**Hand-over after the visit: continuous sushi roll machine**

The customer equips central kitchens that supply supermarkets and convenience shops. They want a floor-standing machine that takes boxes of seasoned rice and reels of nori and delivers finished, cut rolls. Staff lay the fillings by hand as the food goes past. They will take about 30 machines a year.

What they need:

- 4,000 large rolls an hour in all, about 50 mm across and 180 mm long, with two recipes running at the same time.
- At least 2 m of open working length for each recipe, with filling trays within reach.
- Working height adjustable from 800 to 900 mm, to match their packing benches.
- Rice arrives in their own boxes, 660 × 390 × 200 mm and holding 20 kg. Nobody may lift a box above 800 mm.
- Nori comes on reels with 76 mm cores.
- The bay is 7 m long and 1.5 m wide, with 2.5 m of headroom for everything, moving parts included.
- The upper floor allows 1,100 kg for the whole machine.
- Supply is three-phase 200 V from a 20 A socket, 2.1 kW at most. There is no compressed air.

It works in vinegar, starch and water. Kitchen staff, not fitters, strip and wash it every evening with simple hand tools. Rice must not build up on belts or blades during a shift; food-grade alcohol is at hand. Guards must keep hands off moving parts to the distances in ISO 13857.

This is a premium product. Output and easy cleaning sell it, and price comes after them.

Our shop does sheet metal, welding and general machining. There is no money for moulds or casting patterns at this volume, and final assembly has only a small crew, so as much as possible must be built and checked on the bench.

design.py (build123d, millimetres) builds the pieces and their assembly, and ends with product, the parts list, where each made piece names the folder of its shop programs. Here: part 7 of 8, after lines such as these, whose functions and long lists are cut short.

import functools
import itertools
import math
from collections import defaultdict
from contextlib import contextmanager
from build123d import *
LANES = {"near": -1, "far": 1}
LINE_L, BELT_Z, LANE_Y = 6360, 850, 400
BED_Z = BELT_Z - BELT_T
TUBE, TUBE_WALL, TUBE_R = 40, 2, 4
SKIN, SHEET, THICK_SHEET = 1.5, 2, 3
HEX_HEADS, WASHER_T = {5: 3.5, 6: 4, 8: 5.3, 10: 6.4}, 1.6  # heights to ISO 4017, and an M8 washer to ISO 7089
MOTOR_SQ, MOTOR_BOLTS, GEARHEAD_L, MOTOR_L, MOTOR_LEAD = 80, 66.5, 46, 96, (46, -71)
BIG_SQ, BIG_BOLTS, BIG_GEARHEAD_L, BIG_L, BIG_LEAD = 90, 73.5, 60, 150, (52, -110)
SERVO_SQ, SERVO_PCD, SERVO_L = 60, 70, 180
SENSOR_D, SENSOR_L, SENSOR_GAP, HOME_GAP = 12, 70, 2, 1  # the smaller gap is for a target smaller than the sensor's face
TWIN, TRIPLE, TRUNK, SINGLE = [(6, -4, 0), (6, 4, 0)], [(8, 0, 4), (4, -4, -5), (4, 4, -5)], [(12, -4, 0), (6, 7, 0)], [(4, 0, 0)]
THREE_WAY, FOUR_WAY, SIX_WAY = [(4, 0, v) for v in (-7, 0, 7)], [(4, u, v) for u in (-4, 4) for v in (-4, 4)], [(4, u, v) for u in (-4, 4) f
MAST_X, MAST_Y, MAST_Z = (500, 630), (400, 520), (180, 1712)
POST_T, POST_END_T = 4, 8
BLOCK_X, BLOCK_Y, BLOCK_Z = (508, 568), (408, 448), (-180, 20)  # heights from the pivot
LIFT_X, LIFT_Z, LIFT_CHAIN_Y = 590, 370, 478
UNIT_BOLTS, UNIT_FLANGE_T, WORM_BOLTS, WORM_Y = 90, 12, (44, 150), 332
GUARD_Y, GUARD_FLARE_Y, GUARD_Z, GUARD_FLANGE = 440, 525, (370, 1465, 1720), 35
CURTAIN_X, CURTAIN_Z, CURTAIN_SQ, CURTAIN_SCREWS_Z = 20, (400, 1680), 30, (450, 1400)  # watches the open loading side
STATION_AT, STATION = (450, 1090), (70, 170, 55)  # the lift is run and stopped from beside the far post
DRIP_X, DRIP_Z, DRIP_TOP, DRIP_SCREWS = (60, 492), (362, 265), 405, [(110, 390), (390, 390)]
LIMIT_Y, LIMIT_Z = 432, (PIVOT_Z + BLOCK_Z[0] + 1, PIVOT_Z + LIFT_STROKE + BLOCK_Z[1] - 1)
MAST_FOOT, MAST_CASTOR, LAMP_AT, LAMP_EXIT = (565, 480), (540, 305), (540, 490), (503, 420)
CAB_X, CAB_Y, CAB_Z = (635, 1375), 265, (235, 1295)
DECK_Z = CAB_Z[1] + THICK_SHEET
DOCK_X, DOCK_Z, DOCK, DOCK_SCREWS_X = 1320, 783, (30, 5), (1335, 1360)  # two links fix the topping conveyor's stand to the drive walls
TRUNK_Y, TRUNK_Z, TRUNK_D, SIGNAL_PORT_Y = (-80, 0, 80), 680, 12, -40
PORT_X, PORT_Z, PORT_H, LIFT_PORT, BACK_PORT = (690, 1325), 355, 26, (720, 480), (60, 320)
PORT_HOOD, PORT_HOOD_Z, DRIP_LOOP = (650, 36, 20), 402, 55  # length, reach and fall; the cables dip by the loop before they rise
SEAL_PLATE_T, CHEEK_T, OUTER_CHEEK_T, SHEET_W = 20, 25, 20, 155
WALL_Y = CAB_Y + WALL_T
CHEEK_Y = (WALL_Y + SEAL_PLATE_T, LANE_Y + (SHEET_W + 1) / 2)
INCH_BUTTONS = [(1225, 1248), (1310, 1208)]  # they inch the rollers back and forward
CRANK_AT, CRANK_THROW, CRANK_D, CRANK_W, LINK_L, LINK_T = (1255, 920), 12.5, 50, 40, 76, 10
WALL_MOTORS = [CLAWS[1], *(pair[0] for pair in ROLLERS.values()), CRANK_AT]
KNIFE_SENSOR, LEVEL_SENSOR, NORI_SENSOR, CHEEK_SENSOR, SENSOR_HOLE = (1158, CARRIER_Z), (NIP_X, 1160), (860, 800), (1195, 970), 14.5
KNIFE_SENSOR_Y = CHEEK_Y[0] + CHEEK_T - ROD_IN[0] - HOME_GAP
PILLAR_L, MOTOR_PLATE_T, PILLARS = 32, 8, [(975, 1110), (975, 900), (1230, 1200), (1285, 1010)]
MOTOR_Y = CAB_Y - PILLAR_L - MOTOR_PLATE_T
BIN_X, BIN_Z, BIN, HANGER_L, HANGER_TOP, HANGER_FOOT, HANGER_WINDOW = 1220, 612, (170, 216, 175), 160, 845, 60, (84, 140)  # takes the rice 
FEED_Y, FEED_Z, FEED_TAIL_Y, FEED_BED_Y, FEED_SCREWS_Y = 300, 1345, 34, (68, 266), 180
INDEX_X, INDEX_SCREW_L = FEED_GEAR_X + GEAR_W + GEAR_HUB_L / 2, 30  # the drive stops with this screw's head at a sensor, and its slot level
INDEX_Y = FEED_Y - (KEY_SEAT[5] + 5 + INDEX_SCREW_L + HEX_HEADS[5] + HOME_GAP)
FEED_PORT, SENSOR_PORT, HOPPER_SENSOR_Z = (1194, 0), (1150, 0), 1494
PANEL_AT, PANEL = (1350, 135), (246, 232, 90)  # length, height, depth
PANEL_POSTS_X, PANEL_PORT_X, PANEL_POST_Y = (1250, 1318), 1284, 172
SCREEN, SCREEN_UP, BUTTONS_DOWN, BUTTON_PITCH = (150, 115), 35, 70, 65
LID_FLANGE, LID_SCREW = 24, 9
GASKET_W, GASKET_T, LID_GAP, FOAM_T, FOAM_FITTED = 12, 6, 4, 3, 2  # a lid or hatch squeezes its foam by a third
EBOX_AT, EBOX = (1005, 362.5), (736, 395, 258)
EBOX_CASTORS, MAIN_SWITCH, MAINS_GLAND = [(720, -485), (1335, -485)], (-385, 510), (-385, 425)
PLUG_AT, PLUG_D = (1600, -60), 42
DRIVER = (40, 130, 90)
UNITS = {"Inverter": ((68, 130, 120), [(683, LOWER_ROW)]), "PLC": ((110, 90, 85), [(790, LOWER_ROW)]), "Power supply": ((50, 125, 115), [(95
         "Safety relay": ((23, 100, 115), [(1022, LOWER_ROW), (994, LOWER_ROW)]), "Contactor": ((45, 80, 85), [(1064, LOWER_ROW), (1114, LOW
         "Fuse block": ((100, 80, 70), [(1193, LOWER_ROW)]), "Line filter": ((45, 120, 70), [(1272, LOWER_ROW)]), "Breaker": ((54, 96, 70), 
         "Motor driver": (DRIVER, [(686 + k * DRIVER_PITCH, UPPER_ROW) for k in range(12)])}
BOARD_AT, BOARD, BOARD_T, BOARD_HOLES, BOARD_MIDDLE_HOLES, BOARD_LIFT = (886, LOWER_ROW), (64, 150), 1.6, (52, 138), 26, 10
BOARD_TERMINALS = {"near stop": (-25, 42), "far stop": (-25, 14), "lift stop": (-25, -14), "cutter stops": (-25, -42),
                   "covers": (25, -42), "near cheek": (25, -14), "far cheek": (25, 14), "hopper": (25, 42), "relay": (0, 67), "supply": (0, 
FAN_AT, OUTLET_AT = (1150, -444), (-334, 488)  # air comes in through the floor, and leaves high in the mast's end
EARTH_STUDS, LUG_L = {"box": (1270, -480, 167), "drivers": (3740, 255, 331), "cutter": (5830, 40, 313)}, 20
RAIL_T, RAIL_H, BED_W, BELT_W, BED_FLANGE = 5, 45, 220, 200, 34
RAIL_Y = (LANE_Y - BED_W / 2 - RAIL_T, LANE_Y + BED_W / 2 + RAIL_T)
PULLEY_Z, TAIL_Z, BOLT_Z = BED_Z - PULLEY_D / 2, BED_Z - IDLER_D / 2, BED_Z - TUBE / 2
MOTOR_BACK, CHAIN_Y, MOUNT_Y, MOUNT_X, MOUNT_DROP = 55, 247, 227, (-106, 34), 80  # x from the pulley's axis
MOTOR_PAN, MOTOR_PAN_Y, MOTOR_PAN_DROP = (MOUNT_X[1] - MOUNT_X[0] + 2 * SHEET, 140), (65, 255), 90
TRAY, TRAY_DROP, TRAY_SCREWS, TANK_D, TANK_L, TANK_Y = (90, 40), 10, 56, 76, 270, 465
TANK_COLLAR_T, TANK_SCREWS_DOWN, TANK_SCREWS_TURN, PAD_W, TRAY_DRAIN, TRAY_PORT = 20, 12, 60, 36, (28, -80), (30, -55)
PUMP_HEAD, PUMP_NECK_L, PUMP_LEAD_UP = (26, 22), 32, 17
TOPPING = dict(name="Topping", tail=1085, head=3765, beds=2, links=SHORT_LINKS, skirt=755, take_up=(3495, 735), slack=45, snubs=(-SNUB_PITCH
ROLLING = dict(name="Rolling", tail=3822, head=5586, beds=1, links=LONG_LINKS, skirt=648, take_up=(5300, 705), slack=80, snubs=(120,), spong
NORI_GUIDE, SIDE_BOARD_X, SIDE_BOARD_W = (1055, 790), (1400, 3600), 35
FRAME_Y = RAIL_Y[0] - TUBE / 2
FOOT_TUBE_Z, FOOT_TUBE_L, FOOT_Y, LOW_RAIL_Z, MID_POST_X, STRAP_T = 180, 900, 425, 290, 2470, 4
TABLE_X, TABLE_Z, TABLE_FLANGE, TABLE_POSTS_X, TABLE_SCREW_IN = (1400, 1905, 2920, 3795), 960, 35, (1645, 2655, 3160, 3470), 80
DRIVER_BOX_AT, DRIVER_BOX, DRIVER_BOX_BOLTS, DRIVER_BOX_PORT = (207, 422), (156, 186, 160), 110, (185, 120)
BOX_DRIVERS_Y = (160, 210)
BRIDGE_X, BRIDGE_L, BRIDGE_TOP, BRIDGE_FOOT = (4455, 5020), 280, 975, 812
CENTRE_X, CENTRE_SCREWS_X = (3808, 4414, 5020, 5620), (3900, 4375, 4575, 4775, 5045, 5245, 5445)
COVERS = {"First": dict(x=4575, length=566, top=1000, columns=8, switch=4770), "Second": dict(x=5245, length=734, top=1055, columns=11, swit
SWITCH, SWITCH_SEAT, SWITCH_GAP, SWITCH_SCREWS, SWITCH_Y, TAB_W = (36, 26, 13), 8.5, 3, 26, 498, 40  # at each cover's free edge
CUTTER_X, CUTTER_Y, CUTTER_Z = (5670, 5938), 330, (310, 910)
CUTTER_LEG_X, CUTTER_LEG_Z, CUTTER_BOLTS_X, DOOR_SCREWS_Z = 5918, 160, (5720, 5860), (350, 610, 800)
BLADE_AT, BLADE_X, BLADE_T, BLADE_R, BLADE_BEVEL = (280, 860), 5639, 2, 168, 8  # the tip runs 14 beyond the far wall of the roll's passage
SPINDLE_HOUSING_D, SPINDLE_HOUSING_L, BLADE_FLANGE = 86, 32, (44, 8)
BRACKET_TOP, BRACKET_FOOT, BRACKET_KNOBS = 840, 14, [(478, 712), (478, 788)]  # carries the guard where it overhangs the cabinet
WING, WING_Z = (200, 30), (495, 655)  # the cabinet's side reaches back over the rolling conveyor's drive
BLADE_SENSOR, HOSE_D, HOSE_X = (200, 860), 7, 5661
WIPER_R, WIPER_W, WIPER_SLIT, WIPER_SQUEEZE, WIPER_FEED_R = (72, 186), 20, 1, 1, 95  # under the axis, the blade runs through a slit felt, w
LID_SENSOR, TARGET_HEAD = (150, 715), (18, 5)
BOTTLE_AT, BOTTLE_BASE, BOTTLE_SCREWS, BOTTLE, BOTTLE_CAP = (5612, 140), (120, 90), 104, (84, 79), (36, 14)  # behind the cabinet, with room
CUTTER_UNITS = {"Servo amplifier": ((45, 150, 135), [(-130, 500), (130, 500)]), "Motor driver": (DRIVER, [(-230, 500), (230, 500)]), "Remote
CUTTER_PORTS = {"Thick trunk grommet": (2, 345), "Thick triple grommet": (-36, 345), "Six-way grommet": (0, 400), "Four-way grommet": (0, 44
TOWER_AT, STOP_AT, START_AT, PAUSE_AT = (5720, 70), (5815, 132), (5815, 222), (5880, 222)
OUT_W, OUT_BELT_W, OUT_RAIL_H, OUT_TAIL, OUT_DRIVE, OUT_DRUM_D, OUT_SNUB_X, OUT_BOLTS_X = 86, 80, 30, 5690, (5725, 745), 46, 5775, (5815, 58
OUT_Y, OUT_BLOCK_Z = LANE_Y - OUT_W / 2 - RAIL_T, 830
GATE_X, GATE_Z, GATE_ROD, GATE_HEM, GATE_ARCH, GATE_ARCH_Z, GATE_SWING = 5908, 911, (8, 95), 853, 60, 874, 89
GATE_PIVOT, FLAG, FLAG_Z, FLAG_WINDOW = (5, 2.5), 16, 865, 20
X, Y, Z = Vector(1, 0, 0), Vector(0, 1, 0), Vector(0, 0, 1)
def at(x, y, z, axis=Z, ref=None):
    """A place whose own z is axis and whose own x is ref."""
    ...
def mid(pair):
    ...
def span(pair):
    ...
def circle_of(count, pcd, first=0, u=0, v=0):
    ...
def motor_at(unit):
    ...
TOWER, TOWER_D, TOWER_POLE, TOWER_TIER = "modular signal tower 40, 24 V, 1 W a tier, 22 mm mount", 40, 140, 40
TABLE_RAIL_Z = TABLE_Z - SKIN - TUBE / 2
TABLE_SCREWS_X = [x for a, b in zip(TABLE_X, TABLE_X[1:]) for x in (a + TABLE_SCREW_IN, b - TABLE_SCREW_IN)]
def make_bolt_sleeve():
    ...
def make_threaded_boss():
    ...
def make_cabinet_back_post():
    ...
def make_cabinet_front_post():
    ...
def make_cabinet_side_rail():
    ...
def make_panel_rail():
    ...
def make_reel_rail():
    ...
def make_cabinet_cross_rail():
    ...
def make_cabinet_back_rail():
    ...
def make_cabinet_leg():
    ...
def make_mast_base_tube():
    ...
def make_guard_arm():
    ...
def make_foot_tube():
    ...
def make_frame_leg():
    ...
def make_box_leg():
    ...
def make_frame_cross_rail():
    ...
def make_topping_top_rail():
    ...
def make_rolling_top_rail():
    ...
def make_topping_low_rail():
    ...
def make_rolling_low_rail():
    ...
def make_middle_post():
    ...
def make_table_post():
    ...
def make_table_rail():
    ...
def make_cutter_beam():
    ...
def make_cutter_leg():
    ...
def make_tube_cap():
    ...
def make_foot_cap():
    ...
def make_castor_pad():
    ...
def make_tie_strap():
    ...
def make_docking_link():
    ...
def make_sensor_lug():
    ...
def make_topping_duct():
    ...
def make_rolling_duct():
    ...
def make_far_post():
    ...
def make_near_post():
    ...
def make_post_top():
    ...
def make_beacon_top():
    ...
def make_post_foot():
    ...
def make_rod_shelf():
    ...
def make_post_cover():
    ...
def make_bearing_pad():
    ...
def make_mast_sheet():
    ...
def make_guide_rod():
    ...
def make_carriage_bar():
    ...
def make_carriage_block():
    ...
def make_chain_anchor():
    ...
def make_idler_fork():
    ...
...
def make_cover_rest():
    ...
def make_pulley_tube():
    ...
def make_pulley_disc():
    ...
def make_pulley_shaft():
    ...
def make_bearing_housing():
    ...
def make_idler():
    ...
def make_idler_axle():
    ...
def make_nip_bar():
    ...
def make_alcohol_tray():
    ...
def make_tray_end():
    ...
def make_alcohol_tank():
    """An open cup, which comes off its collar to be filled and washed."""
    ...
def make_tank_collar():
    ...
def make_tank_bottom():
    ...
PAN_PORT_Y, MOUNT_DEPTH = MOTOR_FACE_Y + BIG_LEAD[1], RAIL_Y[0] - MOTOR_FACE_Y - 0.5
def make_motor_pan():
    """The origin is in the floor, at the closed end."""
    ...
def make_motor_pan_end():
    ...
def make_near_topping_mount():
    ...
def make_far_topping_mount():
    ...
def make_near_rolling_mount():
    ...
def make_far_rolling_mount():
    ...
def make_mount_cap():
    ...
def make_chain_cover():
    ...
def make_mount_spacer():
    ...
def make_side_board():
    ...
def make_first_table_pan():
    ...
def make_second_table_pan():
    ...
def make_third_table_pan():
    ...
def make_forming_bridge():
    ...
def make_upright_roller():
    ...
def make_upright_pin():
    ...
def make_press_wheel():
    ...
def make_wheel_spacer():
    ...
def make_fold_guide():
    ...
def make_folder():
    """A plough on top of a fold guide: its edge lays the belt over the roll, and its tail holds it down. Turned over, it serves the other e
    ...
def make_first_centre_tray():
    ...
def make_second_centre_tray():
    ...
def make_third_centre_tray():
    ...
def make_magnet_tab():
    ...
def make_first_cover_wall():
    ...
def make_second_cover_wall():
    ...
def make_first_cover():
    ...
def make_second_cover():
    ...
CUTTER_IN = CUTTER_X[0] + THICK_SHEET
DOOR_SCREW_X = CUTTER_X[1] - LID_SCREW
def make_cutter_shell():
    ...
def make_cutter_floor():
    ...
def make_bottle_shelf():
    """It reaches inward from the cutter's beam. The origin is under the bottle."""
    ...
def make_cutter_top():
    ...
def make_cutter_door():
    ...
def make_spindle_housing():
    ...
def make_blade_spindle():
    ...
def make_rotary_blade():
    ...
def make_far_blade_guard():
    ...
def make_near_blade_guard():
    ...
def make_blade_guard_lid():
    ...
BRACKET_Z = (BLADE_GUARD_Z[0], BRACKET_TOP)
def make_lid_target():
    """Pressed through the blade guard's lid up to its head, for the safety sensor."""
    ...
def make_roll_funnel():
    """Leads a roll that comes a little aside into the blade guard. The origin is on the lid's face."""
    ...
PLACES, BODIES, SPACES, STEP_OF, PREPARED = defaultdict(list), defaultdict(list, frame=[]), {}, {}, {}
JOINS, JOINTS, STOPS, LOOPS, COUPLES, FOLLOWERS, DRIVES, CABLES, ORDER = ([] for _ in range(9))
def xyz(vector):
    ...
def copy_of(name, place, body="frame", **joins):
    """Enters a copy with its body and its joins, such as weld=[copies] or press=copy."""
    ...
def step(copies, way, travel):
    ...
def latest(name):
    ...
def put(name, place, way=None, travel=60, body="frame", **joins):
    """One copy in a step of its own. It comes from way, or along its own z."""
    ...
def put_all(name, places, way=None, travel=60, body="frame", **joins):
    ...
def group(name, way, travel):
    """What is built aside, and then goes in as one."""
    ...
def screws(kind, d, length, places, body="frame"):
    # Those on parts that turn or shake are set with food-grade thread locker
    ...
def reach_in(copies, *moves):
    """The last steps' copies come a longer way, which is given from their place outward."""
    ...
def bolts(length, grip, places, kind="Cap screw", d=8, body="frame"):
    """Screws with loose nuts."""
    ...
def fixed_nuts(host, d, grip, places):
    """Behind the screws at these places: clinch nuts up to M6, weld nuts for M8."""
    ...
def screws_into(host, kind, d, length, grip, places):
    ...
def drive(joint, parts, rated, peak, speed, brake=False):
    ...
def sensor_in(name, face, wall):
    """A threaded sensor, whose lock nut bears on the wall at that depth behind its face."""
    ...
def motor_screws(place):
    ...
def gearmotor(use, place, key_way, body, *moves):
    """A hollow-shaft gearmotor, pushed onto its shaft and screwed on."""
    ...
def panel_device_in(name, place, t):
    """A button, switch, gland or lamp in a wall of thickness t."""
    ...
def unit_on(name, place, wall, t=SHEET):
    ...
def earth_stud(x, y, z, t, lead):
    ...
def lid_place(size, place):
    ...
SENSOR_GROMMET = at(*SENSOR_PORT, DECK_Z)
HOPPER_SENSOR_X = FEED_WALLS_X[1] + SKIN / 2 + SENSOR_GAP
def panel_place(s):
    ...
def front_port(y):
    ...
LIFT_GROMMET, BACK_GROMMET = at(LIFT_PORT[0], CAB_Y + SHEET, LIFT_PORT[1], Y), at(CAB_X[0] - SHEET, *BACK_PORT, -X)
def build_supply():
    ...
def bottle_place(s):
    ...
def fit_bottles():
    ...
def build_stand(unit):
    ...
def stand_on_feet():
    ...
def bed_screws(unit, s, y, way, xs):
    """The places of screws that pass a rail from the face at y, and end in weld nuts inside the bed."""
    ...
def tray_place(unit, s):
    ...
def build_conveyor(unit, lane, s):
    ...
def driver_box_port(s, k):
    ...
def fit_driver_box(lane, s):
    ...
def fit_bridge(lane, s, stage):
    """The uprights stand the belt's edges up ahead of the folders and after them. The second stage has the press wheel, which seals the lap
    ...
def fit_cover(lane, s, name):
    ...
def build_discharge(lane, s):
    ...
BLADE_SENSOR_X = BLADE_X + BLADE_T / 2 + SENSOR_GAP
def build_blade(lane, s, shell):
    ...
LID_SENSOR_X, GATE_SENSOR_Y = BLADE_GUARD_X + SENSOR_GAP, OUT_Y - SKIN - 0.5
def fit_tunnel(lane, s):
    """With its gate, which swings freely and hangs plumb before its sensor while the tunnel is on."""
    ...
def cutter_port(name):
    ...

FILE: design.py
def build_cutter():
    floor = put("Cutter floor", at(CUTTER_X[0], 0, CUTTER_Z[0]))
    shell = put("Cutter shell", at(CUTTER_X[0], 0, CUTTER_Z[0] + THICK_SHEET, Z, -Y), weld=floor)
    put("Cutter top", at(CUTTER_X[0], 0, CUTTER_Z[1] - THICK_SHEET), weld=shell)
    for s in LANES.values():
        put("Guard bracket", at(CUTTER_X[0], s * CUTTER_Y, mid(BRACKET_Z), Z * s), Y * s, 20, weld=shell)
        put("Cutter wing", at(CUTTER_X[0] - WING[0] / 2, s * CUTTER_Y, mid(WING_Z), -Z * s), -X, 20, weld=shell)
    for name in CUTTER_PORTS:
        put(name, cutter_port(name), travel=10, snap=shell)
    earth_stud(*EARTH_STUDS["cutter"], THICK_SHEET, -X)
    for name, (_, spots) in CUTTER_UNITS.items():
        for y, z in spots:
            unit_on(name, at(CUTTER_IN, y, z, X), shell, THICK_SHEET)
    for lane, s in LANES.items():
        out, inside = Y * s, s * (CUTTER_Y - THICK_SHEET)
        build_blade(lane, s, shell)
        with group(f"{lane} discharge conveyor", out, 60):
            build_discharge(lane, s)
        screws("Cap screw", 8, 16, [at(x, inside, OUT_BLOCK_Z, -out) for x in OUT_BOLTS_X])
        put_all("Axle knob", [at(CUTTER_X[0] + SHEET, s * u, v, X) for u, v in BRACKET_KNOBS], travel=18)
        face = at(OUT_DRIVE[0], inside, OUT_DRIVE[1], out, -Z)
        fixed_nuts(shell, 6, GEARHEAD_L + THICK_SHEET, motor_screws(face))
        drive(f"{lane} discharge", gearmotor("Discharge", face, -Z, f"{lane} discharge", -out * 110, X * span(CUTTER_X)), 8.6, 13, 360)
        fit_tunnel(lane, s)
        face = at(CUTTER_IN + SPINDLE_HOUSING_L, s * BLADE_AT[0], BLADE_AT[1], -X, -out)
        drive(f"{lane} blade", step([copy_of("Servo case", face), copy_of("Servo output", face, f"{lane} blade")], X, 240), 2.9, 8.6, 3600, brake=True)
        screws("Cap screw", 5, 20, [face * at(u, v, -10, -Z) for u, v in circle_of(4, SERVO_PCD, 45)])
    for s in LANES.values():
        sensor_in("Safety sensor", at(LID_SENSOR_X, s * LID_SENSOR[0], LID_SENSOR[1], -X), CUTTER_IN - LID_SENSOR_X)
        sensor_in("Safety sensor", at(GATE_X, s * GATE_SENSOR_Y, FLAG_Z, Y * s), GATE_SENSOR_Y - CUTTER_Y + THICK_SHEET)
        tower = at(TOWER_AT[0], s * TOWER_AT[1], CUTTER_Z[1])
        step([copy_of(name, tower * Pos(0, 0, z)) for name, z in (("Tower base", 0), ("Tower green lens", TOWER_POLE), ("Tower red lens", TOWER_POLE + TOWER_TIER))], Z, 45)
        put("Panel nut", tower * at(0, 0, -THICK_SHEET, -Z), travel=40)
        for name, (x, y) in (("Emergency stop", STOP_AT), ("Start button", START_AT), ("Stop button", PAUSE_AT)):
            panel_device_in(name, at(x, s * y, CUTTER_Z[1]), THICK_SHEET)
            reach_in([latest("Panel nut")], -Y * s * 45, X * span(CUTTER_X))


def fit_cutter():
    with group("cutter", X + Z * 0.1, 330):
        build_cutter()
    seats = [at(x, s * FRAME_Y, CUTTER_Z[0] + THICK_SHEET) for x in CUTTER_BOLTS_X for s in LANES.values()]
    put_all("Washer", seats, travel=10)
    bolts(55, TUBE + THICK_SHEET + WASHER_T, [seat * Pos(0, 0, WASHER_T) for seat in seats])
    with group("cutter door", X, 30):
        door = put("Cutter door", at(CUTTER_X[1] + LID_GAP + SHEET, 0, CUTTER_Z[0], Z, Y))
        put("Cutter door gasket", at(CUTTER_X[1] + LID_GAP - GASKET_T, 0, mid(CUTTER_Z), X, Z), -X, LID_FLANGE, glue=door)
    for s in LANES.values():
        screws_into(latest("Cutter shell"), "Button screw", 5, 10, SHEET + THICK_SHEET, [at(DOOR_SCREW_X, s * (CUTTER_Y + SHEET), z, Y * s) for z in DOOR_SCREWS_Z])

def build_line():
    build_supply()
    for unit in (TOPPING, ROLLING):
        with group(f"{unit['name'].lower()} stand", X, 100):
            build_stand(unit)
        if unit is TOPPING:
            for lane, s in LANES.items():
                fit_driver_box(lane, s)
    stand_on_feet()
    screws("Cap screw", 8, 16, [at(x, s * (WALL_Y + DOCK[1]), DOCK_Z, Y * s) for s in LANES.values() for x in DOCK_SCREWS_X])
    fit_bottles()
    for unit in (TOPPING, ROLLING):
        for lane, s in LANES.items():
            with group(f"{lane} {unit['name'].lower()} conveyor", Y * s, 320):
                build_conveyor(unit, lane, s)
            screws("Cap screw", 8, 55, bed_screws(unit, s, RAIL_Y[0] - TUBE, -1, unit["bolts"]))
    fit_cutter()
    for k, name in enumerate(("First", "Second", "Third")):
        put(f"{name} table pan", at(mid(TABLE_X[k:k + 2]), 0, TABLE_Z, X, -Y), Z, 40)
        put(f"{name} centre tray", at(CENTRE_X[k], 0, BED_Z), travel=20)
    screws("Button screw", 5, 10, [at(CENTRE_SCREWS_X[0], s * FRAME_Y, BED_Z + SHEET) for s in LANES.values()])
    for lane, s in LANES.items():
        screws("Button screw", 5, 10, [at(x, s * (RAIL_Y[0] + SKIN), TABLE_RAIL_Z, Y * s) for x in TABLE_SCREWS_X])
        put("Crumb bin", at(BIN_X, s * LANE_Y, BIN_Z), X, 200, rests=[f"Bin hanger-{k + 2 * (s > 0)}" for k in (1, 2)])
        put("Side board", at(SIDE_BOARD_X[0], s * (RAIL_Y[1] + SIDE_BOARD_W / 2), BOLT_Z, X), Y * s)
        heads = bed_screws(TOPPING, s, RAIL_Y[1] + SIDE_BOARD_W + WASHER_T, 1, TOPPING["bolts"])
        put_all("Washer", [head * Pos(0, 0, -WASHER_T) for head in heads], travel=10)
        screws("Cap screw", 8, 50, heads)
        for stage in range(len(BRIDGE_X)):
            fit_bridge(lane, s, stage)
        for name in COVERS:
            fit_cover(lane, s, name)


# ---------------------------------------------------------------- Cables

# From 4 mm up a cable is sheathed and has two cores or more: 0.25 mm2 in 4 mm, 0.75 in 6 mm, 1.5 in 8 mm, and 2.5 in 10 and 12 mm.
MAINS_D, BRANCH_D = 10, 8
POWER_Z, SIGNAL_Z, DIP_Y, RISER_Y = PORT_Z + 6, PORT_Z - 7, (-220, -170, -90), 180
DUCT_Z = LOW_RAIL_Z + TUBE / 2 + SKIN + TRUNK_D / 2 + 0.5
BLACK, GREY, EARTH = "black rubber", "grey plastic", "green plastic"


def cable(d, finish, *points, bend=5):
    """A cable through its corner points, with bends of up to so many diameters' radius."""
    points = [Vector(p) for p in points]
    legs = [q - p for p, q in zip(points, points[1:])]
    turns = [0, *(math.tan(math.radians(a.get_angle(b)) / 2) for a, b in zip(legs, legs[1:])), 0]
    room = [0.98 * leg.length / max(a + b, 0.01) for leg, a, b in zip(legs, turns, turns[1:])]
    through = [(points[0], legs[0])]
    for k, (a, b) in enumerate(zip(legs, legs[1:]), 1):
        back = min(bend * d, room[k - 1], room[k]) * turns[k]
        through += [(points[k] - a.normalized() * back, a), (points[k] + b.normalized() * back, b)]
    CABLES.append({"d": d, "finish": finish, "through": [["frame", xyz(p), xyz(way.normalized())] for p, way in (*through, (points[-1], legs[-1]))]})


def terminal(name, row, along=0, which=0):
    """On a unit in the electrical box; row is 1 for its upper terminals and -1 for its lower ones."""
    (_, height, depth), spots = UNITS[name]
    return Vector(spots[which][0] + along, EBOX_Y - SHEET - depth, spots[which][1] + row * height / 4)


def cutter_terminal(name, row, y):
    (_, height, depth), spots = CUTTER_UNITS[name]
    return Vector(CUTTER_IN + depth, y, spots[0][1] + row * height / 4)


def board_terminal(name):
    u, v = BOARD_TERMINALS[name]
    return Vector(BOARD_AT[0] + u, EBOX_Y - SHEET - BOARD_LIFT - BOARD_T, BOARD_AT[1] + v)


def bore(place, bores, k, *depths):
    """Points on the axis of a grommet's bore, at these heights over its face."""
    return [(place * Pos(*bores[k][1:], depth)).position for depth in depths]


def jumper(d, start, end, way=-Y, clear=-math.inf):
    """Out of one terminal and back into another, at least as far out as the height clear along way."""
    out = max(start.dot(way) + 4 * d, end.dot(way) + 4 * d, clear)
    cable(d, GREY, start, *(p + way * (out - p.dot(way)) for p in (start, end)), end)


def into_cabinet(start, d, z, x=None):
    """From a terminal, forward, back through the port and down into a drip loop."""
    x, y = x or min(max(start.X, PORT_X[0] + 15), PORT_X[1] - 15), min(start.Y, -360) - 5 * d
    return start, (start.X, y, start.Z), (x, y, z), (x, DIP_Y[0], z), (x, DIP_Y[1], z - DRIP_LOOP), (x, DIP_Y[2], z - DRIP_LOOP)


def wire_power():
    """The mains, and the fused branches that stay in the box."""
    (gland_y, gland_z), (switch_y, switch_z), wall = MAINS_GLAND, MAIN_SWITCH, EBOX_AT[0] + EBOX[0] / 2
    rear, lug, inlet = Vector(wall - 40, switch_y, switch_z - 4), Vector(*EARTH_STUDS["box"]) + Vector(0, LUG_L, 2.5), terminal("Breaker", 1)
    cable(TRUNK_D, BLACK, (*PLUG_AT, PLUG_D / 2), (PLUG_AT[0], PLUG_AT[1] - 130, TRUNK_D / 2), (PLUG_AT[0], gland_y + 40, TRUNK_D / 2), (wall + 130, gland_y - 40, TRUNK_D / 2), (wall + 100, gland_y, gland_z),
          (wall - 85, gland_y, gland_z), rear - X * 45, rear)
    cable(3, EARTH, rear - Y * 8, rear + Vector(-20, -8, 0), (lug.X, lug.Y + 40, gland_z - 135), lug + Y * 40, lug)
    cable(MAINS_D, GREY, (rear.X, switch_y, switch_z + 7), (rear.X - 35, switch_y, switch_z + 7), (rear.X - 35, -470, switch_z + 7), (inlet.X, -470, inlet.Z), inlet)
    for start, end, clear in ((terminal("Breaker", -1), terminal("Line filter", 1), 0), (terminal("Line filter", -1, 8), terminal("Contactor", 1, -10), 470),
                              (terminal("Contactor", -1, -10), terminal("Contactor", 1, 10, 1), 0), (terminal("Contactor", -1, -10, 1), terminal("Fuse block", 1, -10), 0)):
        jumper(MAINS_D, start, end, clear=clear)
    jumper(6, terminal("Line filter", -1, -10), terminal("Fuse block", 1, 40))
    jumper(6, terminal("Fuse block", -1, 42), terminal("Power supply", 1, 12), clear=490)
    jumper(BRANCH_D, terminal("Fuse block", -1, -42), terminal("Inverter", 1, 15), clear=505)
    for first, along in ((5, -32), (11, -22)):
        jumper(BRANCH_D, terminal("Fuse block", -1, along), terminal("Motor driver", 1, 8, first), clear=450)
        for k in range(first, first - 5, -1):
            jumper(BRANCH_D, terminal("Motor driver", 1, -2, k), terminal("Motor driver", 1, 4, k - 1))


def wire_control():
    """24 V, the fieldbus and the safety circuit in the box."""
    supply = [terminal("Power supply", -1, along) for along in range(-20, 21, 8)]
    for start, end in zip(supply, (terminal("PLC", -1, 45), board_terminal("supply"), terminal("Safety relay", -1, -5, 1), terminal("Safety relay", -1, -5))):
        jumper(4, start, end, clear=405)
    fan = Vector(*FAN_AT, EBOX_AT[1] - EBOX[1] / 2)
    cable(4, GREY, supply[4], (supply[4].X, fan.Y, supply[4].Z), (fan.X, fan.Y, supply[4].Z), fan)
    for start, end in ((board_terminal("relay"), terminal("Safety relay", 1, -5)), (terminal("Safety relay", 1, 5), terminal("Contactor", 1, 12)), (terminal("Safety relay", -1, 5), terminal("Contactor", 1, -8, 1)),
                       (board_terminal("near stop") + Z * 6, terminal("Safety relay", 1)), (board_terminal("far stop") + Z * 6, terminal("Safety relay", -1)), (board_terminal("lift stop") + Z * 6, terminal("PLC", -1, 25)),
                       (terminal("Safety relay", -1, 5, 1), terminal("Inverter", 1, -5)), (terminal("PLC", -1, -45), terminal("Inverter", 1, -22)), (terminal("PLC", -1, -35), terminal("Motor driver", -1, -12))):
        jumper(4, start, end, clear=420)
    for k in range(11):
        jumper(4, terminal("Motor driver", -1, 12, k), terminal("Motor driver", -1, -12, k + 1))


def wire_supply(lane, s):
    first, lead_y = 6 * (s > 0), s * (MOTOR_Y + MOTOR_LEAD[1])

    def from_driver(k, *points):
        cable(6, BLACK, *into_cabinet(terminal("Motor driver", -1, 0, first + k), 6, POWER_Z), *points)

    def to_plc(d, along, *points):
        cable(d, GREY, *into_cabinet(terminal("PLC", 1, along + 5 * (s > 0)), d, SIGNAL_Z), *points)

    for k, (x, z) in enumerate(WALL_MOTORS[:-1]):
        from_driver(k, (900 + 12 * k, lead_y, 560), (900 + 12 * k, lead_y, z), (x - MOTOR_LEAD[0], lead_y, z))
    from_driver(4, (CRANK_AT[0], lead_y, 560), (CRANK_AT[0], lead_y, CRANK_AT[1] - MOTOR_LEAD[0]))
    from_driver(5, (FEED_PORT[0], s * 4, 560), (FEED_PORT[0], s * 4, FEED_Z), (FEED_PORT[0], s * (FEED_Y - MOTOR_LEAD[0]), FEED_Z))
    (x, z), back = NORI_SENSOR, s * (CHEEK_Y[0] - SENSOR_L)
    to_plc(4, -25, (x, s * RISER_Y, 520), (x, s * RISER_Y, z), (x, back, z))
    x, z = KNIFE_SENSOR
    to_plc(4, -15, (x, s * RISER_Y, 640), (x, s * RISER_Y, z), (x, s * (KNIFE_SENSOR_Y - SENSOR_L), z))
    for k, (x, z) in enumerate(INCH_BUTTONS):
        riser, y = INCH_BUTTONS[-1][0], s * (120 + 10 * k)  # both rise in front of the motors
        to_plc(4, -45 + 10 * k, (riser, y, 640), (riser, y, z), *[(x, y, z)] * (x != riser), (x, s * (WALL_Y - 40), z))
    x, z = CHEEK_SENSOR
    cable(4, GREY, *into_cabinet(board_terminal(f"{lane} cheek"), 4, SIGNAL_Z, BOARD_AT[0] + 40 + 3 * s), (x, s * RISER_Y, 640), (x, s * RISER_Y, z), (x, back + s * CHEEK_T, z))
    below, above = bore(SENSOR_GROMMET, THREE_WAY, 1 + s, -700, FEED_Z - DECK_Z)
    to_plc(4, 18, below, above, (above.X, s * 60, FEED_Z), (INDEX_X, s * 110, FEED_Z), (INDEX_X, s * (INDEX_Y - SENSOR_L), FEED_Z))
    x, z = LEVEL_SENSOR
    to_plc(4, -5, (x + 40, s * RISER_Y, 680), (x + 40, s * RISER_Y, z), (x, s * RISER_Y, z), (x, back + s * CHEEK_T, z))
    lid, y = lid_place(PANEL, panel_place(s)), s * PANEL_POST_Y

    def on_lid(u, v, depth):
        return (lid * Pos(u, v, -depth)).position

    def under_deck(x):
        return (x, s * 60, 760), (x, s * 60, 1100), (x, y, 1220), (x, y, DECK_Z + PILLAR_L + 22)

    socket = on_lid(s * 33, SCREEN_UP - SCREEN[1] / 2 + 10, 24)
    to_plc(6, 8, *under_deck(PANEL_PORT_X + 4), socket - Z * 35, socket)
    rears = {name: (on_lid(u, -BUTTONS_DOWN, 80), on_lid(u, -BUTTONS_DOWN, 40)) for name, u in PANEL_BUTTONS.items()}
    stop = rears["Emergency stop"]
    cable(6, GREY, *into_cabinet(board_terminal(f"{lane} stop"), 6, SIGNAL_Z, BOARD_AT[0] - 22 + 4 * s), *under_deck(PANEL_PORT_X - 4), (PANEL_PORT_X - 4, y, stop[0].Z + 45), stop[0] + Vector(-45, 0, 45), stop[0] - X * 45, *stop)
    jumper(4, stop[1] - Z * 6, rears["Start button"][1] - Z * 6, -Y * s)
    for name in ("Stop button", "Start button"):
        cable(4, GREY, *(on_lid(PANEL_BUTTONS[name] / 2, SCREEN_UP, depth) for depth in (35, 80)), *rears[name])


def wire_hopper():
    below, above = bore(SENSOR_GROMMET, THREE_WAY, 1, -700, 100)
    rear = Vector(HOPPER_SENSOR_X + SENSOR_L, 0, HOPPER_SENSOR_Z)
    cable(4, GREY, *into_cabinet(board_terminal("hopper"), 4, SIGNAL_Z, BOARD_AT[0] + 49), below, above, rear + Vector(30, 0, -55), rear + X * 30, rear)


def wire_lifter():
    cable(8, BLACK, *into_cabinet(terminal("Inverter", -1), 8, PORT_Z + 3), *bore(LIFT_GROMMET, TRIPLE, 0, -160, WORM_Y - CAB_Y - SHEET), (LIFT_X + 35, WORM_Y, LIFT_Z + 135))
    for k, height in enumerate(LIMIT_Z, 1):
        out = MAST_X[1] + 20 + 8 * k
        cable(4, GREY, *into_cabinet(terminal("PLC", 1, -45 + 5 * k), 4, SIGNAL_Z), *bore(LIFT_GROMMET, TRIPLE, k, -160, 90), (out, LIMIT_Y, LIFT_PORT[1] + 70), (out, LIMIT_Y, height), (BLOCK_X[1] + SENSOR_GAP + SENSOR_L, LIMIT_Y, height))
    start, (y, z), (lamp_x, lamp_y), top = terminal("PLC", 1, -48), LAMP_EXIT, LAMP_AT, MAST_Z[1] + POST_END_T - 40
    cable(4, GREY, start, (start.X, -y, start.Z), (start.X, -y, z), (605, -y, z), (605, -y - 5, top - 90), (lamp_x, -y - 5, top - 45), (lamp_x, -lamp_y, top - 20), (lamp_x, -lamp_y, top))

    low = CAB_Z[0] - 20

    def under_tray(k):
        """Out of the cabinet's back, down between the mast's tubes and on under the drip tray."""
        inside, outside = bore(BACK_GROMMET, TRIPLE, k, -100, CAB_X[0] - mid(MAST_X))
        return inside, outside, (outside.X, outside.Y, low), (STATION_AT[0] - 20, outside.Y, low - 12 * (k == 0))

    for k, s in zip((1, 2), LANES.values()):
        y = s * (GUARD_Y - CURTAIN_SQ / 2)
        cable(4, GREY, *into_cabinet(terminal("Safety relay", 1, 5 * s, 1), 4, SIGNAL_Z), *under_tray(k), (DRIP_X[0] + 60, y, DRIP_Z[0] - 40), (CURTAIN_X, y, DRIP_Z[0] - 20), (CURTAIN_X, y, CURTAIN_Z[0]))
    y = GUARD_Y + SHEET + STATION[2] / 2
    cable(8, GREY, *into_cabinet(board_terminal("lift stop"), 8, PORT_Z, BOARD_AT[0] - 38), *under_tray(0), (STATION_AT[0] - 20, y, low - 12), (STATION_AT[0] - 20, y, STATION_AT[1] - STATION[1] / 2))


def down_the_duct(d, finish, start, port_x, grommet, duct_y, duct_z, *points):
    """From the electrical box, out through a bore of a grommet in the cabinet's front, and down into the duct."""
    inside, outside = bore(*grommet, -75, 75)
    cable(d, finish, *into_cabinet(start, d, PORT_Z, port_x), (inside.X, inside.Y, 520), inside, outside, (CAB_X[1] + 130, duct_y, duct_z), *points)


def trunk(k, power, bus):
    """A module's fused power with its earth, and its fieldbus, each with the points that follow the duct."""
    port = front_port(TRUNK_Y[k + 1])
    down_the_duct(TRUNK_D, BLACK, terminal("Fuse block", -1, 14 + 14 * k), None, (port, TRUNK, 0), 16 * k, DUCT_Z, *power)
    down_the_duct(6, GREY, terminal("PLC", 1, 35 + 8 * k), None, (port, TRUNK, 1), 16 * k + 7, DUCT_Z + 9, *bus)


def wire_conveyors(s):
    (port_y, port_depth), back = DRIVER_BOX_PORT, TOPPING["legs"][1] + TUBE / 2
    x, front, low = back + port_depth, back + SHEET + DRIVER[2], DRIVER_BOX_AT[1] - DRIVER_BOX[1] / 2
    (under, split), (below, risen) = bore(driver_box_port(s, -1), TRUNK, 0, 85, -12), bore(driver_box_port(s, -1), TRUNK, 1, 65, -25)
    inlets, outlets = ([Vector(front, s * y, DRIVER_BOX_AT[1] + row * DRIVER[1] / 4) for y in BOX_DRIVERS_Y] for row in (-1, 1))
    bus = inlets[1] + Y * s * 12
    trunk(s, [(back + 60, 16 * s, DUCT_Z), (x, s * 70, under.Z), under, split], [(back + 70, 16 * s + 7, DUCT_Z + 9), (x, s * 85, below.Z), below, risen, (x, bus.Y, bus.Z), bus])
    jumper(4, inlets[1] - Y * s * 12, inlets[0] + Y * s * 12, X)
    lug = Vector(EARTH_STUDS["drivers"][0], s * (EARTH_STUDS["drivers"][1] - LUG_L), low + SHEET + 2.5)
    cable(3, EARTH, split, split + Z * 30, (x - 20, lug.Y - s * 25, low + 42), lug - Y * s * 25, lug)
    for k, inlet, outlet, unit in zip((-1, 1), inlets, outlets, (ROLLING, TOPPING)):
        start = split + Y * s * 3 * k
        cable(6, GREY, start, start + Z * 12, (x, inlet.Y, inlet.Z), inlet)
        (motor_x, motor_z), exit_y, above = motor_at(unit), s * (port_y + 4 * k), low + DRIVER_BOX[1] + 40
        lead, port_x = Vector(motor_x, s * PAN_PORT_Y, motor_z - BIG_LEAD[0]), unit["head"] + mid(MOUNT_X)
        way = [(x, exit_y, above), (port_x, lead.Y, above + 15)] if unit is TOPPING else [
            (x, exit_y, above), (x + 130, s * 38, above), (x + 190, s * 38, DUCT_Z), (port_x - 110, s * 38, DUCT_Z), (port_x - 60, s * 38, 420), (port_x, lead.Y, 420)]
        cable(6, BLACK, outlet, (x, outlet.Y, outlet.Z), (x, exit_y, outlet.Z + 40), *way, (port_x, lead.Y, motor_z - MOTOR_PAN_DROP + 12), lead)
    for k, cover in enumerate(COVERS.values()):
        x, y, under = cover["switch"], s * (14 + 6 * k), BED_Z - RAIL_H - 6 - 5 * k
        (outside, inside), end = bore(cutter_port("Six-way grommet"), SIX_WAY, 3 * (s > 0) + 1 + k, -70 - 10 * k, 95), cutter_terminal("Remote IO", -1, s * (25 + 8 * k))
        cable(4, GREY, (x, s * SWITCH_Y, BED_Z), (x, s * SWITCH_Y, under), (x, y, under), (outside.X, y, under), outside, inside, (inside.X, end.Y, end.Z), end)
    for k, (unit, post) in enumerate(((TOPPING, MID_POST_X), (ROLLING, ROLLING["legs"][0]))):
        tray, (aside, along), x, y = tray_place(unit, s), TRAY_PORT, post + TUBE / 2 + 6, s * (44 - 11 * k)
        lead = [(tray * Pos(p)).position for p in ((PUMP_HEAD[0] / 2, PUMP_LEAD_UP, TANK_Y - LANE_Y), (aside, PUMP_LEAD_UP, TANK_Y - LANE_Y), (aside, PUMP_LEAD_UP, along), (aside, -40, along))]
        (outside, inside), end = bore(cutter_port("Four-way grommet"), FOUR_WAY, 2 * (s > 0) + k, -90, 80), cutter_terminal("Remote IO", -1, s * (39 + 12 * k))
        cable(4, GREY, *lead, (x, s * FRAME_Y, lead[-1].Z), (x, s * FRAME_Y, DUCT_Z + 55), (x, y, DUCT_Z + 55), (x + 90, y, DUCT_Z + 15), (outside.X - 60, y, DUCT_Z + 15),
              outside, inside, (inside.X, end.Y, end.Z), end, bend=3.2)


def wire_cutter():
    (ahead, split), (outside, inside) = bore(cutter_port("Thick trunk grommet"), TRUNK, 0, -60, 40), bore(cutter_port("Thick trunk grommet"), TRUNK, 1, -60, 110)
    leave, end = CUTTER_X[0] - 170, cutter_terminal("Remote IO", -1, 15)
    trunk(0, [(leave, 0, DUCT_Z), ahead, split], [(leave, 7, DUCT_Z + 9), outside, inside, (inside.X, end.Y, end.Z), end])
    # The remote module has its own 24 V, which no contactor switches; the other two cables are its stop and guard loops
    for k, (d, start, duct_y, along) in enumerate(((8, terminal("Power supply", -1, 20), -28, -14), (4, board_terminal("cutter stops"), -28, -4), (4, board_terminal("covers"), -22, 4))):
        (outside, inside), end, z = bore(cutter_port("Thick triple grommet"), TRIPLE, k, -60, 120 - 15 * k), cutter_terminal("Remote IO", -1, along), DUCT_Z + 9 * (k > 0)
        down_the_duct(d, GREY, start, start.X + 5 * k, (front_port(SIGNAL_PORT_Y), TRIPLE, k), duct_y, z, (leave, duct_y, z), outside, inside, (inside.X, end.Y, end.Z), end)
    lug = Vector(*EARTH_STUDS["cutter"]) + Vector(-LUG_L, 0, 2.5)
    cable(3, EARTH, split, split + X * 25, lug - X * 25, lug)
    x = cutter_terminal("Servo amplifier", -1, 0).X + 25
    for name in ("Servo amplifier", "Motor driver"):
        for y, _ in CUTTER_UNITS[name][1]:
            end = cutter_terminal(name, -1, y)
            cable(6, GREY, split, (x, split.Y, split.Z), (x, y / 2, end.Z - 60), (x, y, end.Z), end)
    for s in LANES.values():
        jumper(4, cutter_terminal("Remote IO", 1, s * 49), cutter_terminal("Servo amplifier", 1, s * 116), X)
        jumper(4, cutter_terminal("Servo amplifier", 1, s * 144), cutter_terminal("Motor driver", 1, s * 218), X)
        start, x = cutter_terminal("Servo amplifier", 1, s * 130), CUTTER_IN + SPINDLE_HOUSING_L + SERVO_L - 40
        cable(8, "orange plastic", start, (x, start.Y, start.Z), (x, start.Y, BLADE_AT[1] - 30), (x, start.Y + s * 55, BLADE_AT[1]), (x, s * (BLADE_AT[0] - 38), BLADE_AT[1]))
        start, lead = cutter_terminal("Motor driver", 1, s * 230), Vector(OUT_DRIVE[0], s * (CUTTER_Y - THICK_SHEET + MOTOR_LEAD[1]), OUT_DRIVE[1] - MOTOR_LEAD[0])
        cable(6, BLACK, start, start + X * 35, (start.X + 35, lead.Y, lead.Z - 60), lead - Z * 60, lead)
        for k, (x, y) in enumerate((TOWER_AT, STOP_AT, START_AT, PAUSE_AT)):
            end, rear = cutter_terminal("Remote IO", 1, s * (8 + 8 * k)), Vector(x, s * y, CUTTER_Z[1] - 40)
            cable(4, GREY, rear, rear - Z * 70, (end.X + 30, end.Y, end.Z + 90), end + X * 30, end)
        for along, face, (y, z) in ((42, BLADE_SENSOR_X, BLADE_SENSOR), (37, LID_SENSOR_X, LID_SENSOR)):
            end, rear = cutter_terminal("Remote IO", 1, s * along), Vector(face + SENSOR_L, s * y, z)
            cable(4, GREY, rear, rear + X * 40, (end.X + 30, end.Y, end.Z + 90), end + X * 30, end)
        end, rear = cutter_terminal("Remote IO", 1, s * 3), Vector(GATE_X, s * (GATE_SENSOR_Y - SENSOR_L), FLAG_Z)
        cable(4, GREY, rear, rear - Y * s * 35, rear - Y * s * 35 - Z * 165, (end.X + 30, end.Y, end.Z + 90), end + X * 30, end)
        (x, y, base), start = bottle_place(s).position, cutter_terminal("Remote IO", -1, s * 46)
        inside, outside = bore(cutter_port("Six-way grommet"), SIX_WAY, 3 * (s > 0), 110, -40)
        wall, top = y - s * BOTTLE[0] / 2, base + BOTTLE[1]
        cable(4, GREY, start, (inside.X, start.Y, start.Z), inside, outside, (outside.X, wall - s * 30, outside.Z), (outside.X, wall - s * 30, top - 35), (outside.X, wall, top - 35))
        cable(HOSE_D, "clear", (x + 28, y + s * 25, top), (x + 28, y + s * 25, top + 45), (HOSE_X, s * BLADE_AT[0], top + 150), (HOSE_X, s * BLADE_AT[0], BLADE_AT[1] - WIPER_FEED_R))


def lay_cables():
    wire_power()
    wire_control()
    wire_lifter()
    wire_hopper()
    for lane, s in LANES.items():
        wire_supply(lane, s)
        wire_conveyors(s)
    wire_cutter()


if __name__ == "__main__":
    build_line()
    lay_cables()
    assembly = Compound(children=[
        *[place * make_bolt_sleeve() for place in PLACES["Bolt sleeve"]],  # Bolt sleeve
        *[place * make_threaded_boss() for place in PLACES["Threaded boss"]],  # Threaded boss
        *[place * make_cabinet_back_post() for place in PLACES["Cabinet back post"]],  # Cabinet back post
        *[place * make_cabinet_front_post() for place in PLACES["Cabinet front post"]],  # Cabinet front post
        *[place * make_cabinet_side_rail() for place in PLACES["Cabinet side rail"]],  # Cabinet side rail
        *[place * make_panel_rail() for place in PLACES["Panel rail"]],  # Panel rail
        *[place * make_reel_rail() for place in PLACES["Reel rail"]],  # Reel rail
        *[place * make_cabinet_cross_rail() for place in PLACES["Cabinet cross rail"]],  # Cabinet cross rail
        *[place * make_cabinet_back_rail() for place in PLACES["Cabinet back rail"]],  # Cabinet back rail
        *[place * make_cabinet_leg() for place in PLACES["Cabinet leg"]],  # Cabinet leg
        *[place * make_mast_base_tube() for place in PLACES["Mast base tube"]],  # Mast base tube
        *[place * make_guard_arm() for place in PLACES["Guard arm"]],  # Guard arm
        *[place * make_foot_tube() for place in PLACES["Foot tube"]],  # Foot tube
        *[place * make_frame_leg() for place in PLACES["Frame leg"]],  # Frame leg
        *[place * make_box_leg() for place in PLACES["Box leg"]],  # Box leg
        *[place * make_frame_cross_rail() for place in PLACES["Frame cross rail"]],  # Frame cross rail
        *[place * make_topping_top_rail() for place in PLACES["Topping top rail"]],  # Topping top rail
        *[place * make_rolling_top_rail() for place in PLACES["Rolling top rail"]],  # Rolling top rail
        *[place * make_topping_low_rail() for place in PLACES["Topping low rail"]],  # Topping low rail
        *[place * make_rolling_low_rail() for place in PLACES["Rolling low rail"]],  # Rolling low rail
        *[place * make_middle_post() for place in PLACES["Middle post"]],  # Middle post
        *[place * make_table_post() for place in PLACES["Table post"]],  # Table post
        *[place * make_table_rail() for place in PLACES["Table rail"]],  # Table rail
        *[place * make_cutter_beam() for place in PLACES["Cutter beam"]],  # Cutter beam
        *[place * make_cutter_leg() for place in PLACES["Cutter leg"]],  # Cutter leg
        *[place * make_tube_cap() for place in PLACES["Tube cap"]],  # Tube cap
        *[place * make_foot_cap() for place in PLACES["Foot cap"]],  # Foot cap
        *[place * make_castor_pad() for place in PLACES["Castor pad"]],  # Castor pad
        *[place * make_tie_strap() for place in PLACES["Tie strap"]],  # Tie strap
        *[place * make_docking_link() for place in PLACES["Docking link"]],  # Docking link
        *[place * make_sensor_lug() for place in PLACES["Sensor lug"]],  # Sensor lug
        *[place * make_topping_duct() for place in PLACES["Topping duct"]],  # Topping duct
        *[place * make_rolling_duct() for place in PLACES["Rolling duct"]],  # Rolling duct
        *[place * make_far_post() for place in PLACES["Far post"]],  # Far post
        *[place * make_near_post() for place in PLACES["Near post"]],  # Near post
        *[place * make_post_top() for place in PLACES["Post top"]],  # Post top
        *[place * make_beacon_top() for place in PLACES["Beacon top"]],  # Beacon top
        *[place * make_post_foot() for place in PLACES["Post foot"]],  # Post foot
        *[place * make_rod_shelf() for place in PLACES["Rod shelf"]],  # Rod shelf
        *[place * make_post_cover() for place in PLACES["Post cover"]],  # Post cover
        *[place * make_bearing_pad() for place in PLACES["Bearing pad"]],  # Bearing pad
        *[place * make_mast_sheet() for place in PLACES["Mast sheet"]],  # Mast sheet
        *[place * make_guide_rod() for place in PLACES["Guide rod"]],  # Guide rod
        *[place * make_carriage_bar() for place in PLACES["Carriage bar"]],  # Carriage bar
        *[place * make_carriage_block() for place in PLACES["Carriage block"]],  # Carriage block
        *[place * make_chain_anchor() for place in PLACES["Chain anchor"]],  # Chain anchor
        *[place * make_idler_fork() for place in PLACES["Idler fork"]],  # Idler fork
        *[place * make_lift_shaft() for place in PLACES["Lift shaft"]],  # Lift shaft
        *[place * make_tipping_cam() for place in PLACES["Tipping cam"]],  # Tipping cam
        *[place * make_cam_cover() for place in PLACES["Cam cover"]],  # Cam cover
        *[place * make_cradle_side() for place in PLACES["Cradle side"]],  # Cradle side
        *[place * make_cradle_pan() for place in PLACES["Cradle pan"]],  # Cradle pan
        *[place * make_rim_rail() for place in PLACES["Rim rail"]],  # Rim rail
        *[place * make_box_guide() for place in PLACES["Box guide"]],  # Box guide
        *[place * make_cradle_spacer() for place in PLACES["Cradle spacer"]],  # Cradle spacer

        *[place * make_short_spacer() for place in PLACES["Short spacer"]],  # Short spacer
        *[place * make_lifter_guard() for place in PLACES["Lifter guard"]],  # Lifter guard
        *[place * make_station_guard() for place in PLACES["Station guard"]],  # Station guard
        *[place * make_drip_tray() for place in PLACES["Drip tray"]],  # Drip tray
        *[place * make_mirror_foot() for place in PLACES["Mirror foot"]],  # Mirror foot
        *[place * make_mirror_arm() for place in PLACES["Mirror arm"]],  # Mirror arm
        *[place * make_cabinet_floor() for place in PLACES["Cabinet floor"]],  # Cabinet floor
        *[place * make_cabinet_deck() for place in PLACES["Cabinet deck"]],  # Cabinet deck
        *[place * make_cabinet_back() for place in PLACES["Cabinet back"]],  # Cabinet back
        *[place * make_cabinet_front() for place in PLACES["Cabinet front"]],  # Cabinet front
        *[place * make_upper_hatch() for place in PLACES["Upper hatch"]],  # Upper hatch
        *[place * make_lower_hatch() for place in PLACES["Lower hatch"]],  # Lower hatch
        *[place * make_far_side_panel() for place in PLACES["Far side panel"]],  # Far side panel
        *[place * make_near_side_panel() for place in PLACES["Near side panel"]],  # Near side panel
        *[place * make_port_hood() for place in PLACES["Port hood"]],  # Port hood
        *[place * make_far_drive_wall() for place in PLACES["Far drive wall"]],  # Far drive wall
        *[place * make_near_drive_wall() for place in PLACES["Near drive wall"]],  # Near drive wall
        *[place * make_motor_plate() for place in PLACES["Motor plate"]],  # Motor plate
        *[place * make_pillar() for place in PLACES["Pillar"]],  # Pillar
        *[place * make_upper_gear() for place in PLACES["Upper gear"]],  # Upper gear
        *[place * make_middle_gear() for place in PLACES["Middle gear"]],  # Middle gear
        *[place * make_lower_gear() for place in PLACES["Lower gear"]],  # Lower gear
        *[place * make_roller_shaft() for place in PLACES["Roller shaft"]],  # Roller shaft
        *[place * make_sheeting_roller() for place in PLACES["Sheeting roller"]],  # Sheeting roller
        *[place * make_claw_drum() for place in PLACES["Claw drum"]],  # Claw drum
        *[place * make_seal_ring() for place in PLACES["Seal ring"]],  # Seal ring
        *[place * make_seal_plate() for place in PLACES["Seal plate"]],  # Seal plate
        *[place * make_cheek() for place in PLACES["Cheek"]],  # Cheek
        *[place * make_outer_cheek() for place in PLACES["Outer cheek"]],  # Outer cheek
        *[place * make_cheek_feeler() for place in PLACES["Cheek feeler"]],  # Cheek feeler
        *[place * make_cheek_plate() for place in PLACES["Cheek plate"]],  # Cheek plate
        *[place * make_cheek_spacer() for place in PLACES["Cheek spacer"]],  # Cheek spacer
        *[place * make_trough_floor() for place in PLACES["Trough floor"]],  # Trough floor
        *[place * make_roller_guard() for place in PLACES["Roller guard"]],  # Roller guard
        *[place * make_rear_guard() for place in PLACES["Rear guard"]],  # Rear guard
        *[place * make_rice_guide() for place in PLACES["Rice guide"]],  # Rice guide
        *[place * make_eccentric() for place in PLACES["Eccentric"]],  # Eccentric
        *[place * make_shaft_spacer() for place in PLACES["Shaft spacer"]],  # Shaft spacer
        *[place * make_knife_link() for place in PLACES["Knife link"]],  # Knife link
        *[place * make_knife_carrier() for place in PLACES["Knife carrier"]],  # Knife carrier
        *[place * make_carrier_rod() for place in PLACES["Carrier rod"]],  # Carrier rod
        *[place * make_knife_lug() for place in PLACES["Knife lug"]],  # Knife lug
        *[place * make_sheet_knife() for place in PLACES["Sheet knife"]],  # Sheet knife
        *[place * make_reel_spindle() for place in PLACES["Reel spindle"]],  # Reel spindle
        *[place * make_reel_hub() for place in PLACES["Reel hub"]],  # Reel hub
        *[place * make_reel_disc() for place in PLACES["Reel disc"]],  # Reel disc
        *[place * make_front_feed_wall() for place in PLACES["Front feed wall"]],  # Front feed wall
        *[place * make_rear_feed_wall() for place in PLACES["Rear feed wall"]],  # Rear feed wall
        *[place * make_feed_ledge() for place in PLACES["Feed ledge"]],  # Feed ledge
        *[place * make_feed_guide() for place in PLACES["Feed guide"]],  # Feed guide
        *[place * make_feed_skirt() for place in PLACES["Feed skirt"]],  # Feed skirt
        *[place * make_feed_ridge() for place in PLACES["Feed ridge"]],  # Feed ridge
        *[place * make_cassette_side() for place in PLACES["Cassette side"]],  # Cassette side
        *[place * make_feed_bed() for place in PLACES["Feed bed"]],  # Feed bed
        *[place * make_feed_bar() for place in PLACES["Feed bar"]],  # Feed bar
        *[place * make_feed_tube() for place in PLACES["Feed tube"]],  # Feed tube
        *[place * make_feed_shaft() for place in PLACES["Feed shaft"]],  # Feed shaft
        *[place * make_feed_stub() for place in PLACES["Feed stub"]],  # Feed stub
        *[place * make_rake_shaft() for place in PLACES["Rake shaft"]],  # Rake shaft
        *[place * make_feed_motor_plate() for place in PLACES["Feed motor plate"]],  # Feed motor plate
        *[place * make_feed_idler() for place in PLACES["Feed idler"]],  # Feed idler
        *[place * make_feed_axle() for place in PLACES["Feed axle"]],  # Feed axle
        *[place * make_hopper_wall() for place in PLACES["Hopper wall"]],  # Hopper wall
        *[place * make_hopper_back() for place in PLACES["Hopper back"]],  # Hopper back
        *[place * make_hopper_end() for place in PLACES["Hopper end"]],  # Hopper end
        *[place * make_hopper_grip() for place in PLACES["Hopper grip"]],  # Hopper grip
        *[place * make_splash_guard() for place in PLACES["Splash guard"]],  # Splash guard
        *[place * make_front_box_back() for place in PLACES["Front box back"]],  # Front box back
        *[place * make_front_box() for place in PLACES["Front box"]],  # Front box
        *[place * make_front_box_end() for place in PLACES["Front box end"]],  # Front box end
        *[place * make_far_panel_body() for place in PLACES["Far panel body"]],  # Far panel body
        *[place * make_near_panel_body() for place in PLACES["Near panel body"]],  # Near panel body
        *[place * make_panel_end() for place in PLACES["Panel end"]],  # Panel end
        *[place * make_panel_lid() for place in PLACES["Panel lid"]],  # Panel lid
        *[place * make_electrical_box() for place in PLACES["Electrical box"]],  # Electrical box
        *[place * make_switch_end() for place in PLACES["Switch end"]],  # Switch end
        *[place * make_mast_end() for place in PLACES["Mast end"]],  # Mast end
        *[place * make_electrical_box_lid() for place in PLACES["Electrical box lid"]],  # Electrical box lid
        *[place * make_interlock_board() for place in PLACES["Interlock board"]],  # Interlock board
        *[place * make_driver_box() for place in PLACES["Driver box"]],  # Driver box
        *[place * make_driver_box_end() for place in PLACES["Driver box end"]],  # Driver box end
        *[place * make_driver_box_lid() for place in PLACES["Driver box lid"]],  # Driver box lid
        *[place * make_topping_inner_rail() for place in PLACES["Topping inner rail"]],  # Topping inner rail
        *[place * make_topping_outer_rail() for place in PLACES["Topping outer rail"]],  # Topping outer rail
        *[place * make_rolling_inner_rail() for place in PLACES["Rolling inner rail"]],  # Rolling inner rail
        *[place * make_rolling_outer_rail() for place in PLACES["Rolling outer rail"]],  # Rolling outer rail
        *[place * make_topping_bed() for place in PLACES["Topping bed"]],  # Topping bed
        *[place * make_rolling_bed() for place in PLACES["Rolling bed"]],  # Rolling bed
        *[place * make_bed_rib() for place in PLACES["Bed rib"]],  # Bed rib
        *[place * make_take_up_lug() for place in PLACES["Take-up lug"]],  # Take-up lug
        *[place * make_take_up_axle() for place in PLACES["Take-up axle"]],  # Take-up axle
        *[place * make_slide_axle() for place in PLACES["Slide axle"]],  # Slide axle
        *[place * make_axle_keeper() for place in PLACES["Axle keeper"]],  # Axle keeper
        *[place * make_cover_rest() for place in PLACES["Cover rest"]],  # Cover rest
        *[place * make_pulley_tube() for place in PLACES["Pulley tube"]],  # Pulley tube
        *[place * make_pulley_disc() for place in PLACES["Pulley disc"]],  # Pulley disc
        *[place * make_pulley_shaft() for place in PLACES["Pulley shaft"]],  # Pulley shaft
        *[place * make_bearing_housing() for place in PLACES["Bearing housing"]],  # Bearing housing
        *[place * make_idler() for place in PLACES["Idler"]],  # Idler
        *[place * make_idler_axle() for place in PLACES["Idler axle"]],  # Idler axle
        *[place * make_nip_bar() for place in PLACES["Nip bar"]],  # Nip bar
        *[place * make_alcohol_tray() for place in PLACES["Alcohol tray"]],  # Alcohol tray
        *[place * make_tray_end() for place in PLACES["Tray end"]],  # Tray end
        *[place * make_alcohol_tank() for place in PLACES["Alcohol tank"]],  # Alcohol tank
        *[place * make_tank_collar() for place in PLACES["Tank collar"]],  # Tank collar
        *[place * make_tank_bottom() for place in PLACES["Tank bottom"]],  # Tank bottom
        *[place * make_motor_pan() for place in PLACES["Motor pan"]],  # Motor pan
        *[place * make_motor_pan_end() for place in PLACES["Motor pan end"]],  # Motor pan end
        *[place * make_near_topping_mount() for place in PLACES["Near topping mount"]],  # Near topping mount
        *[place * make_far_topping_mount() for place in PLACES["Far topping mount"]],  # Far topping mount
        *[place * make_near_rolling_mount() for place in PLACES["Near rolling mount"]],  # Near rolling mount
        *[place * make_far_rolling_mount() for place in PLACES["Far rolling mount"]],  # Far rolling mount
        *[place * make_mount_cap() for place in PLACES["Mount cap"]],  # Mount cap
        *[place * make_chain_cover() for place in PLACES["Chain cover"]],  # Chain cover
        *[place * make_mount_spacer() for place in PLACES["Mount spacer"]],  # Mount spacer
        *[place * make_side_board() for place in PLACES["Side board"]],  # Side board
        *[place * make_first_table_pan() for place in PLACES["First table pan"]],  # First table pan
        *[place * make_second_table_pan() for place in PLACES["Second table pan"]],  # Second table pan
        *[place * make_third_table_pan() for place in PLACES["Third table pan"]],  # Third table pan
        *[place * make_forming_bridge() for place in PLACES["Forming bridge"]],  # Forming bridge
        *[place * make_upright_roller() for place in PLACES["Upright roller"]],  # Upright roller
        *[place * make_upright_pin() for place in PLACES["Upright pin"]],  # Upright pin
        *[place * make_press_wheel() for place in PLACES["Press wheel"]],  # Press wheel
        *[place * make_wheel_spacer() for place in PLACES["Wheel spacer"]],  # Wheel spacer
        *[place * make_fold_guide() for place in PLACES["Fold guide"]],  # Fold guide
        *[place * make_folder() for place in PLACES["Folder"]],  # Folder
        *[place * make_first_centre_tray() for place in PLACES["First centre tray"]],  # First centre tray
        *[place * make_second_centre_tray() for place in PLACES["Second centre tray"]],  # Second centre tray
        *[place * make_third_centre_tray() for place in PLACES["Third centre tray"]],  # Third centre tray
        *[place * make_magnet_tab() for place in PLACES["Magnet tab"]],  # Magnet tab
        *[place * make_first_cover_wall() for place in PLACES["First cover wall"]],  # First cover wall
        *[place * make_second_cover_wall() for place in PLACES["Second cover wall"]],  # Second cover wall
        *[place * make_first_cover() for place in PLACES["First cover"]],  # First cover
        *[place * make_second_cover() for place in PLACES["Second cover"]],  # Second cover
        *[place * make_cutter_shell() for place in PLACES["Cutter shell"]],  # Cutter shell
        *[place * make_cutter_floor() for place in PLACES["Cutter floor"]],  # Cutter floor
        *[place * make_bottle_shelf() for place in PLACES["Bottle shelf"]],  # Bottle shelf
        *[place * make_cutter_top() for place in PLACES["Cutter top"]],  # Cutter top
        *[place * make_cutter_door() for place in PLACES["Cutter door"]],  # Cutter door
        *[place * make_spindle_housing() for place in PLACES["Spindle housing"]],  # Spindle housing
        *[place * make_blade_spindle() for place in PLACES["Blade spindle"]],  # Blade spindle
        *[place * make_rotary_blade() for place in PLACES["Rotary blade"]],  # Rotary blade
        *[place * make_far_blade_guard() for place in PLACES["Far blade guard"]],  # Far blade guard
        *[place * make_near_blade_guard() for place in PLACES["Near blade guard"]],  # Near blade guard
        *[place * make_blade_guard_lid() for place in PLACES["Blade guard lid"]],  # Blade guard lid
        *[place * make_lid_target() for place in PLACES["Lid target"]],  # Lid target
        *[place * make_roll_funnel() for place in PLACES["Roll funnel"]],  # Roll funnel
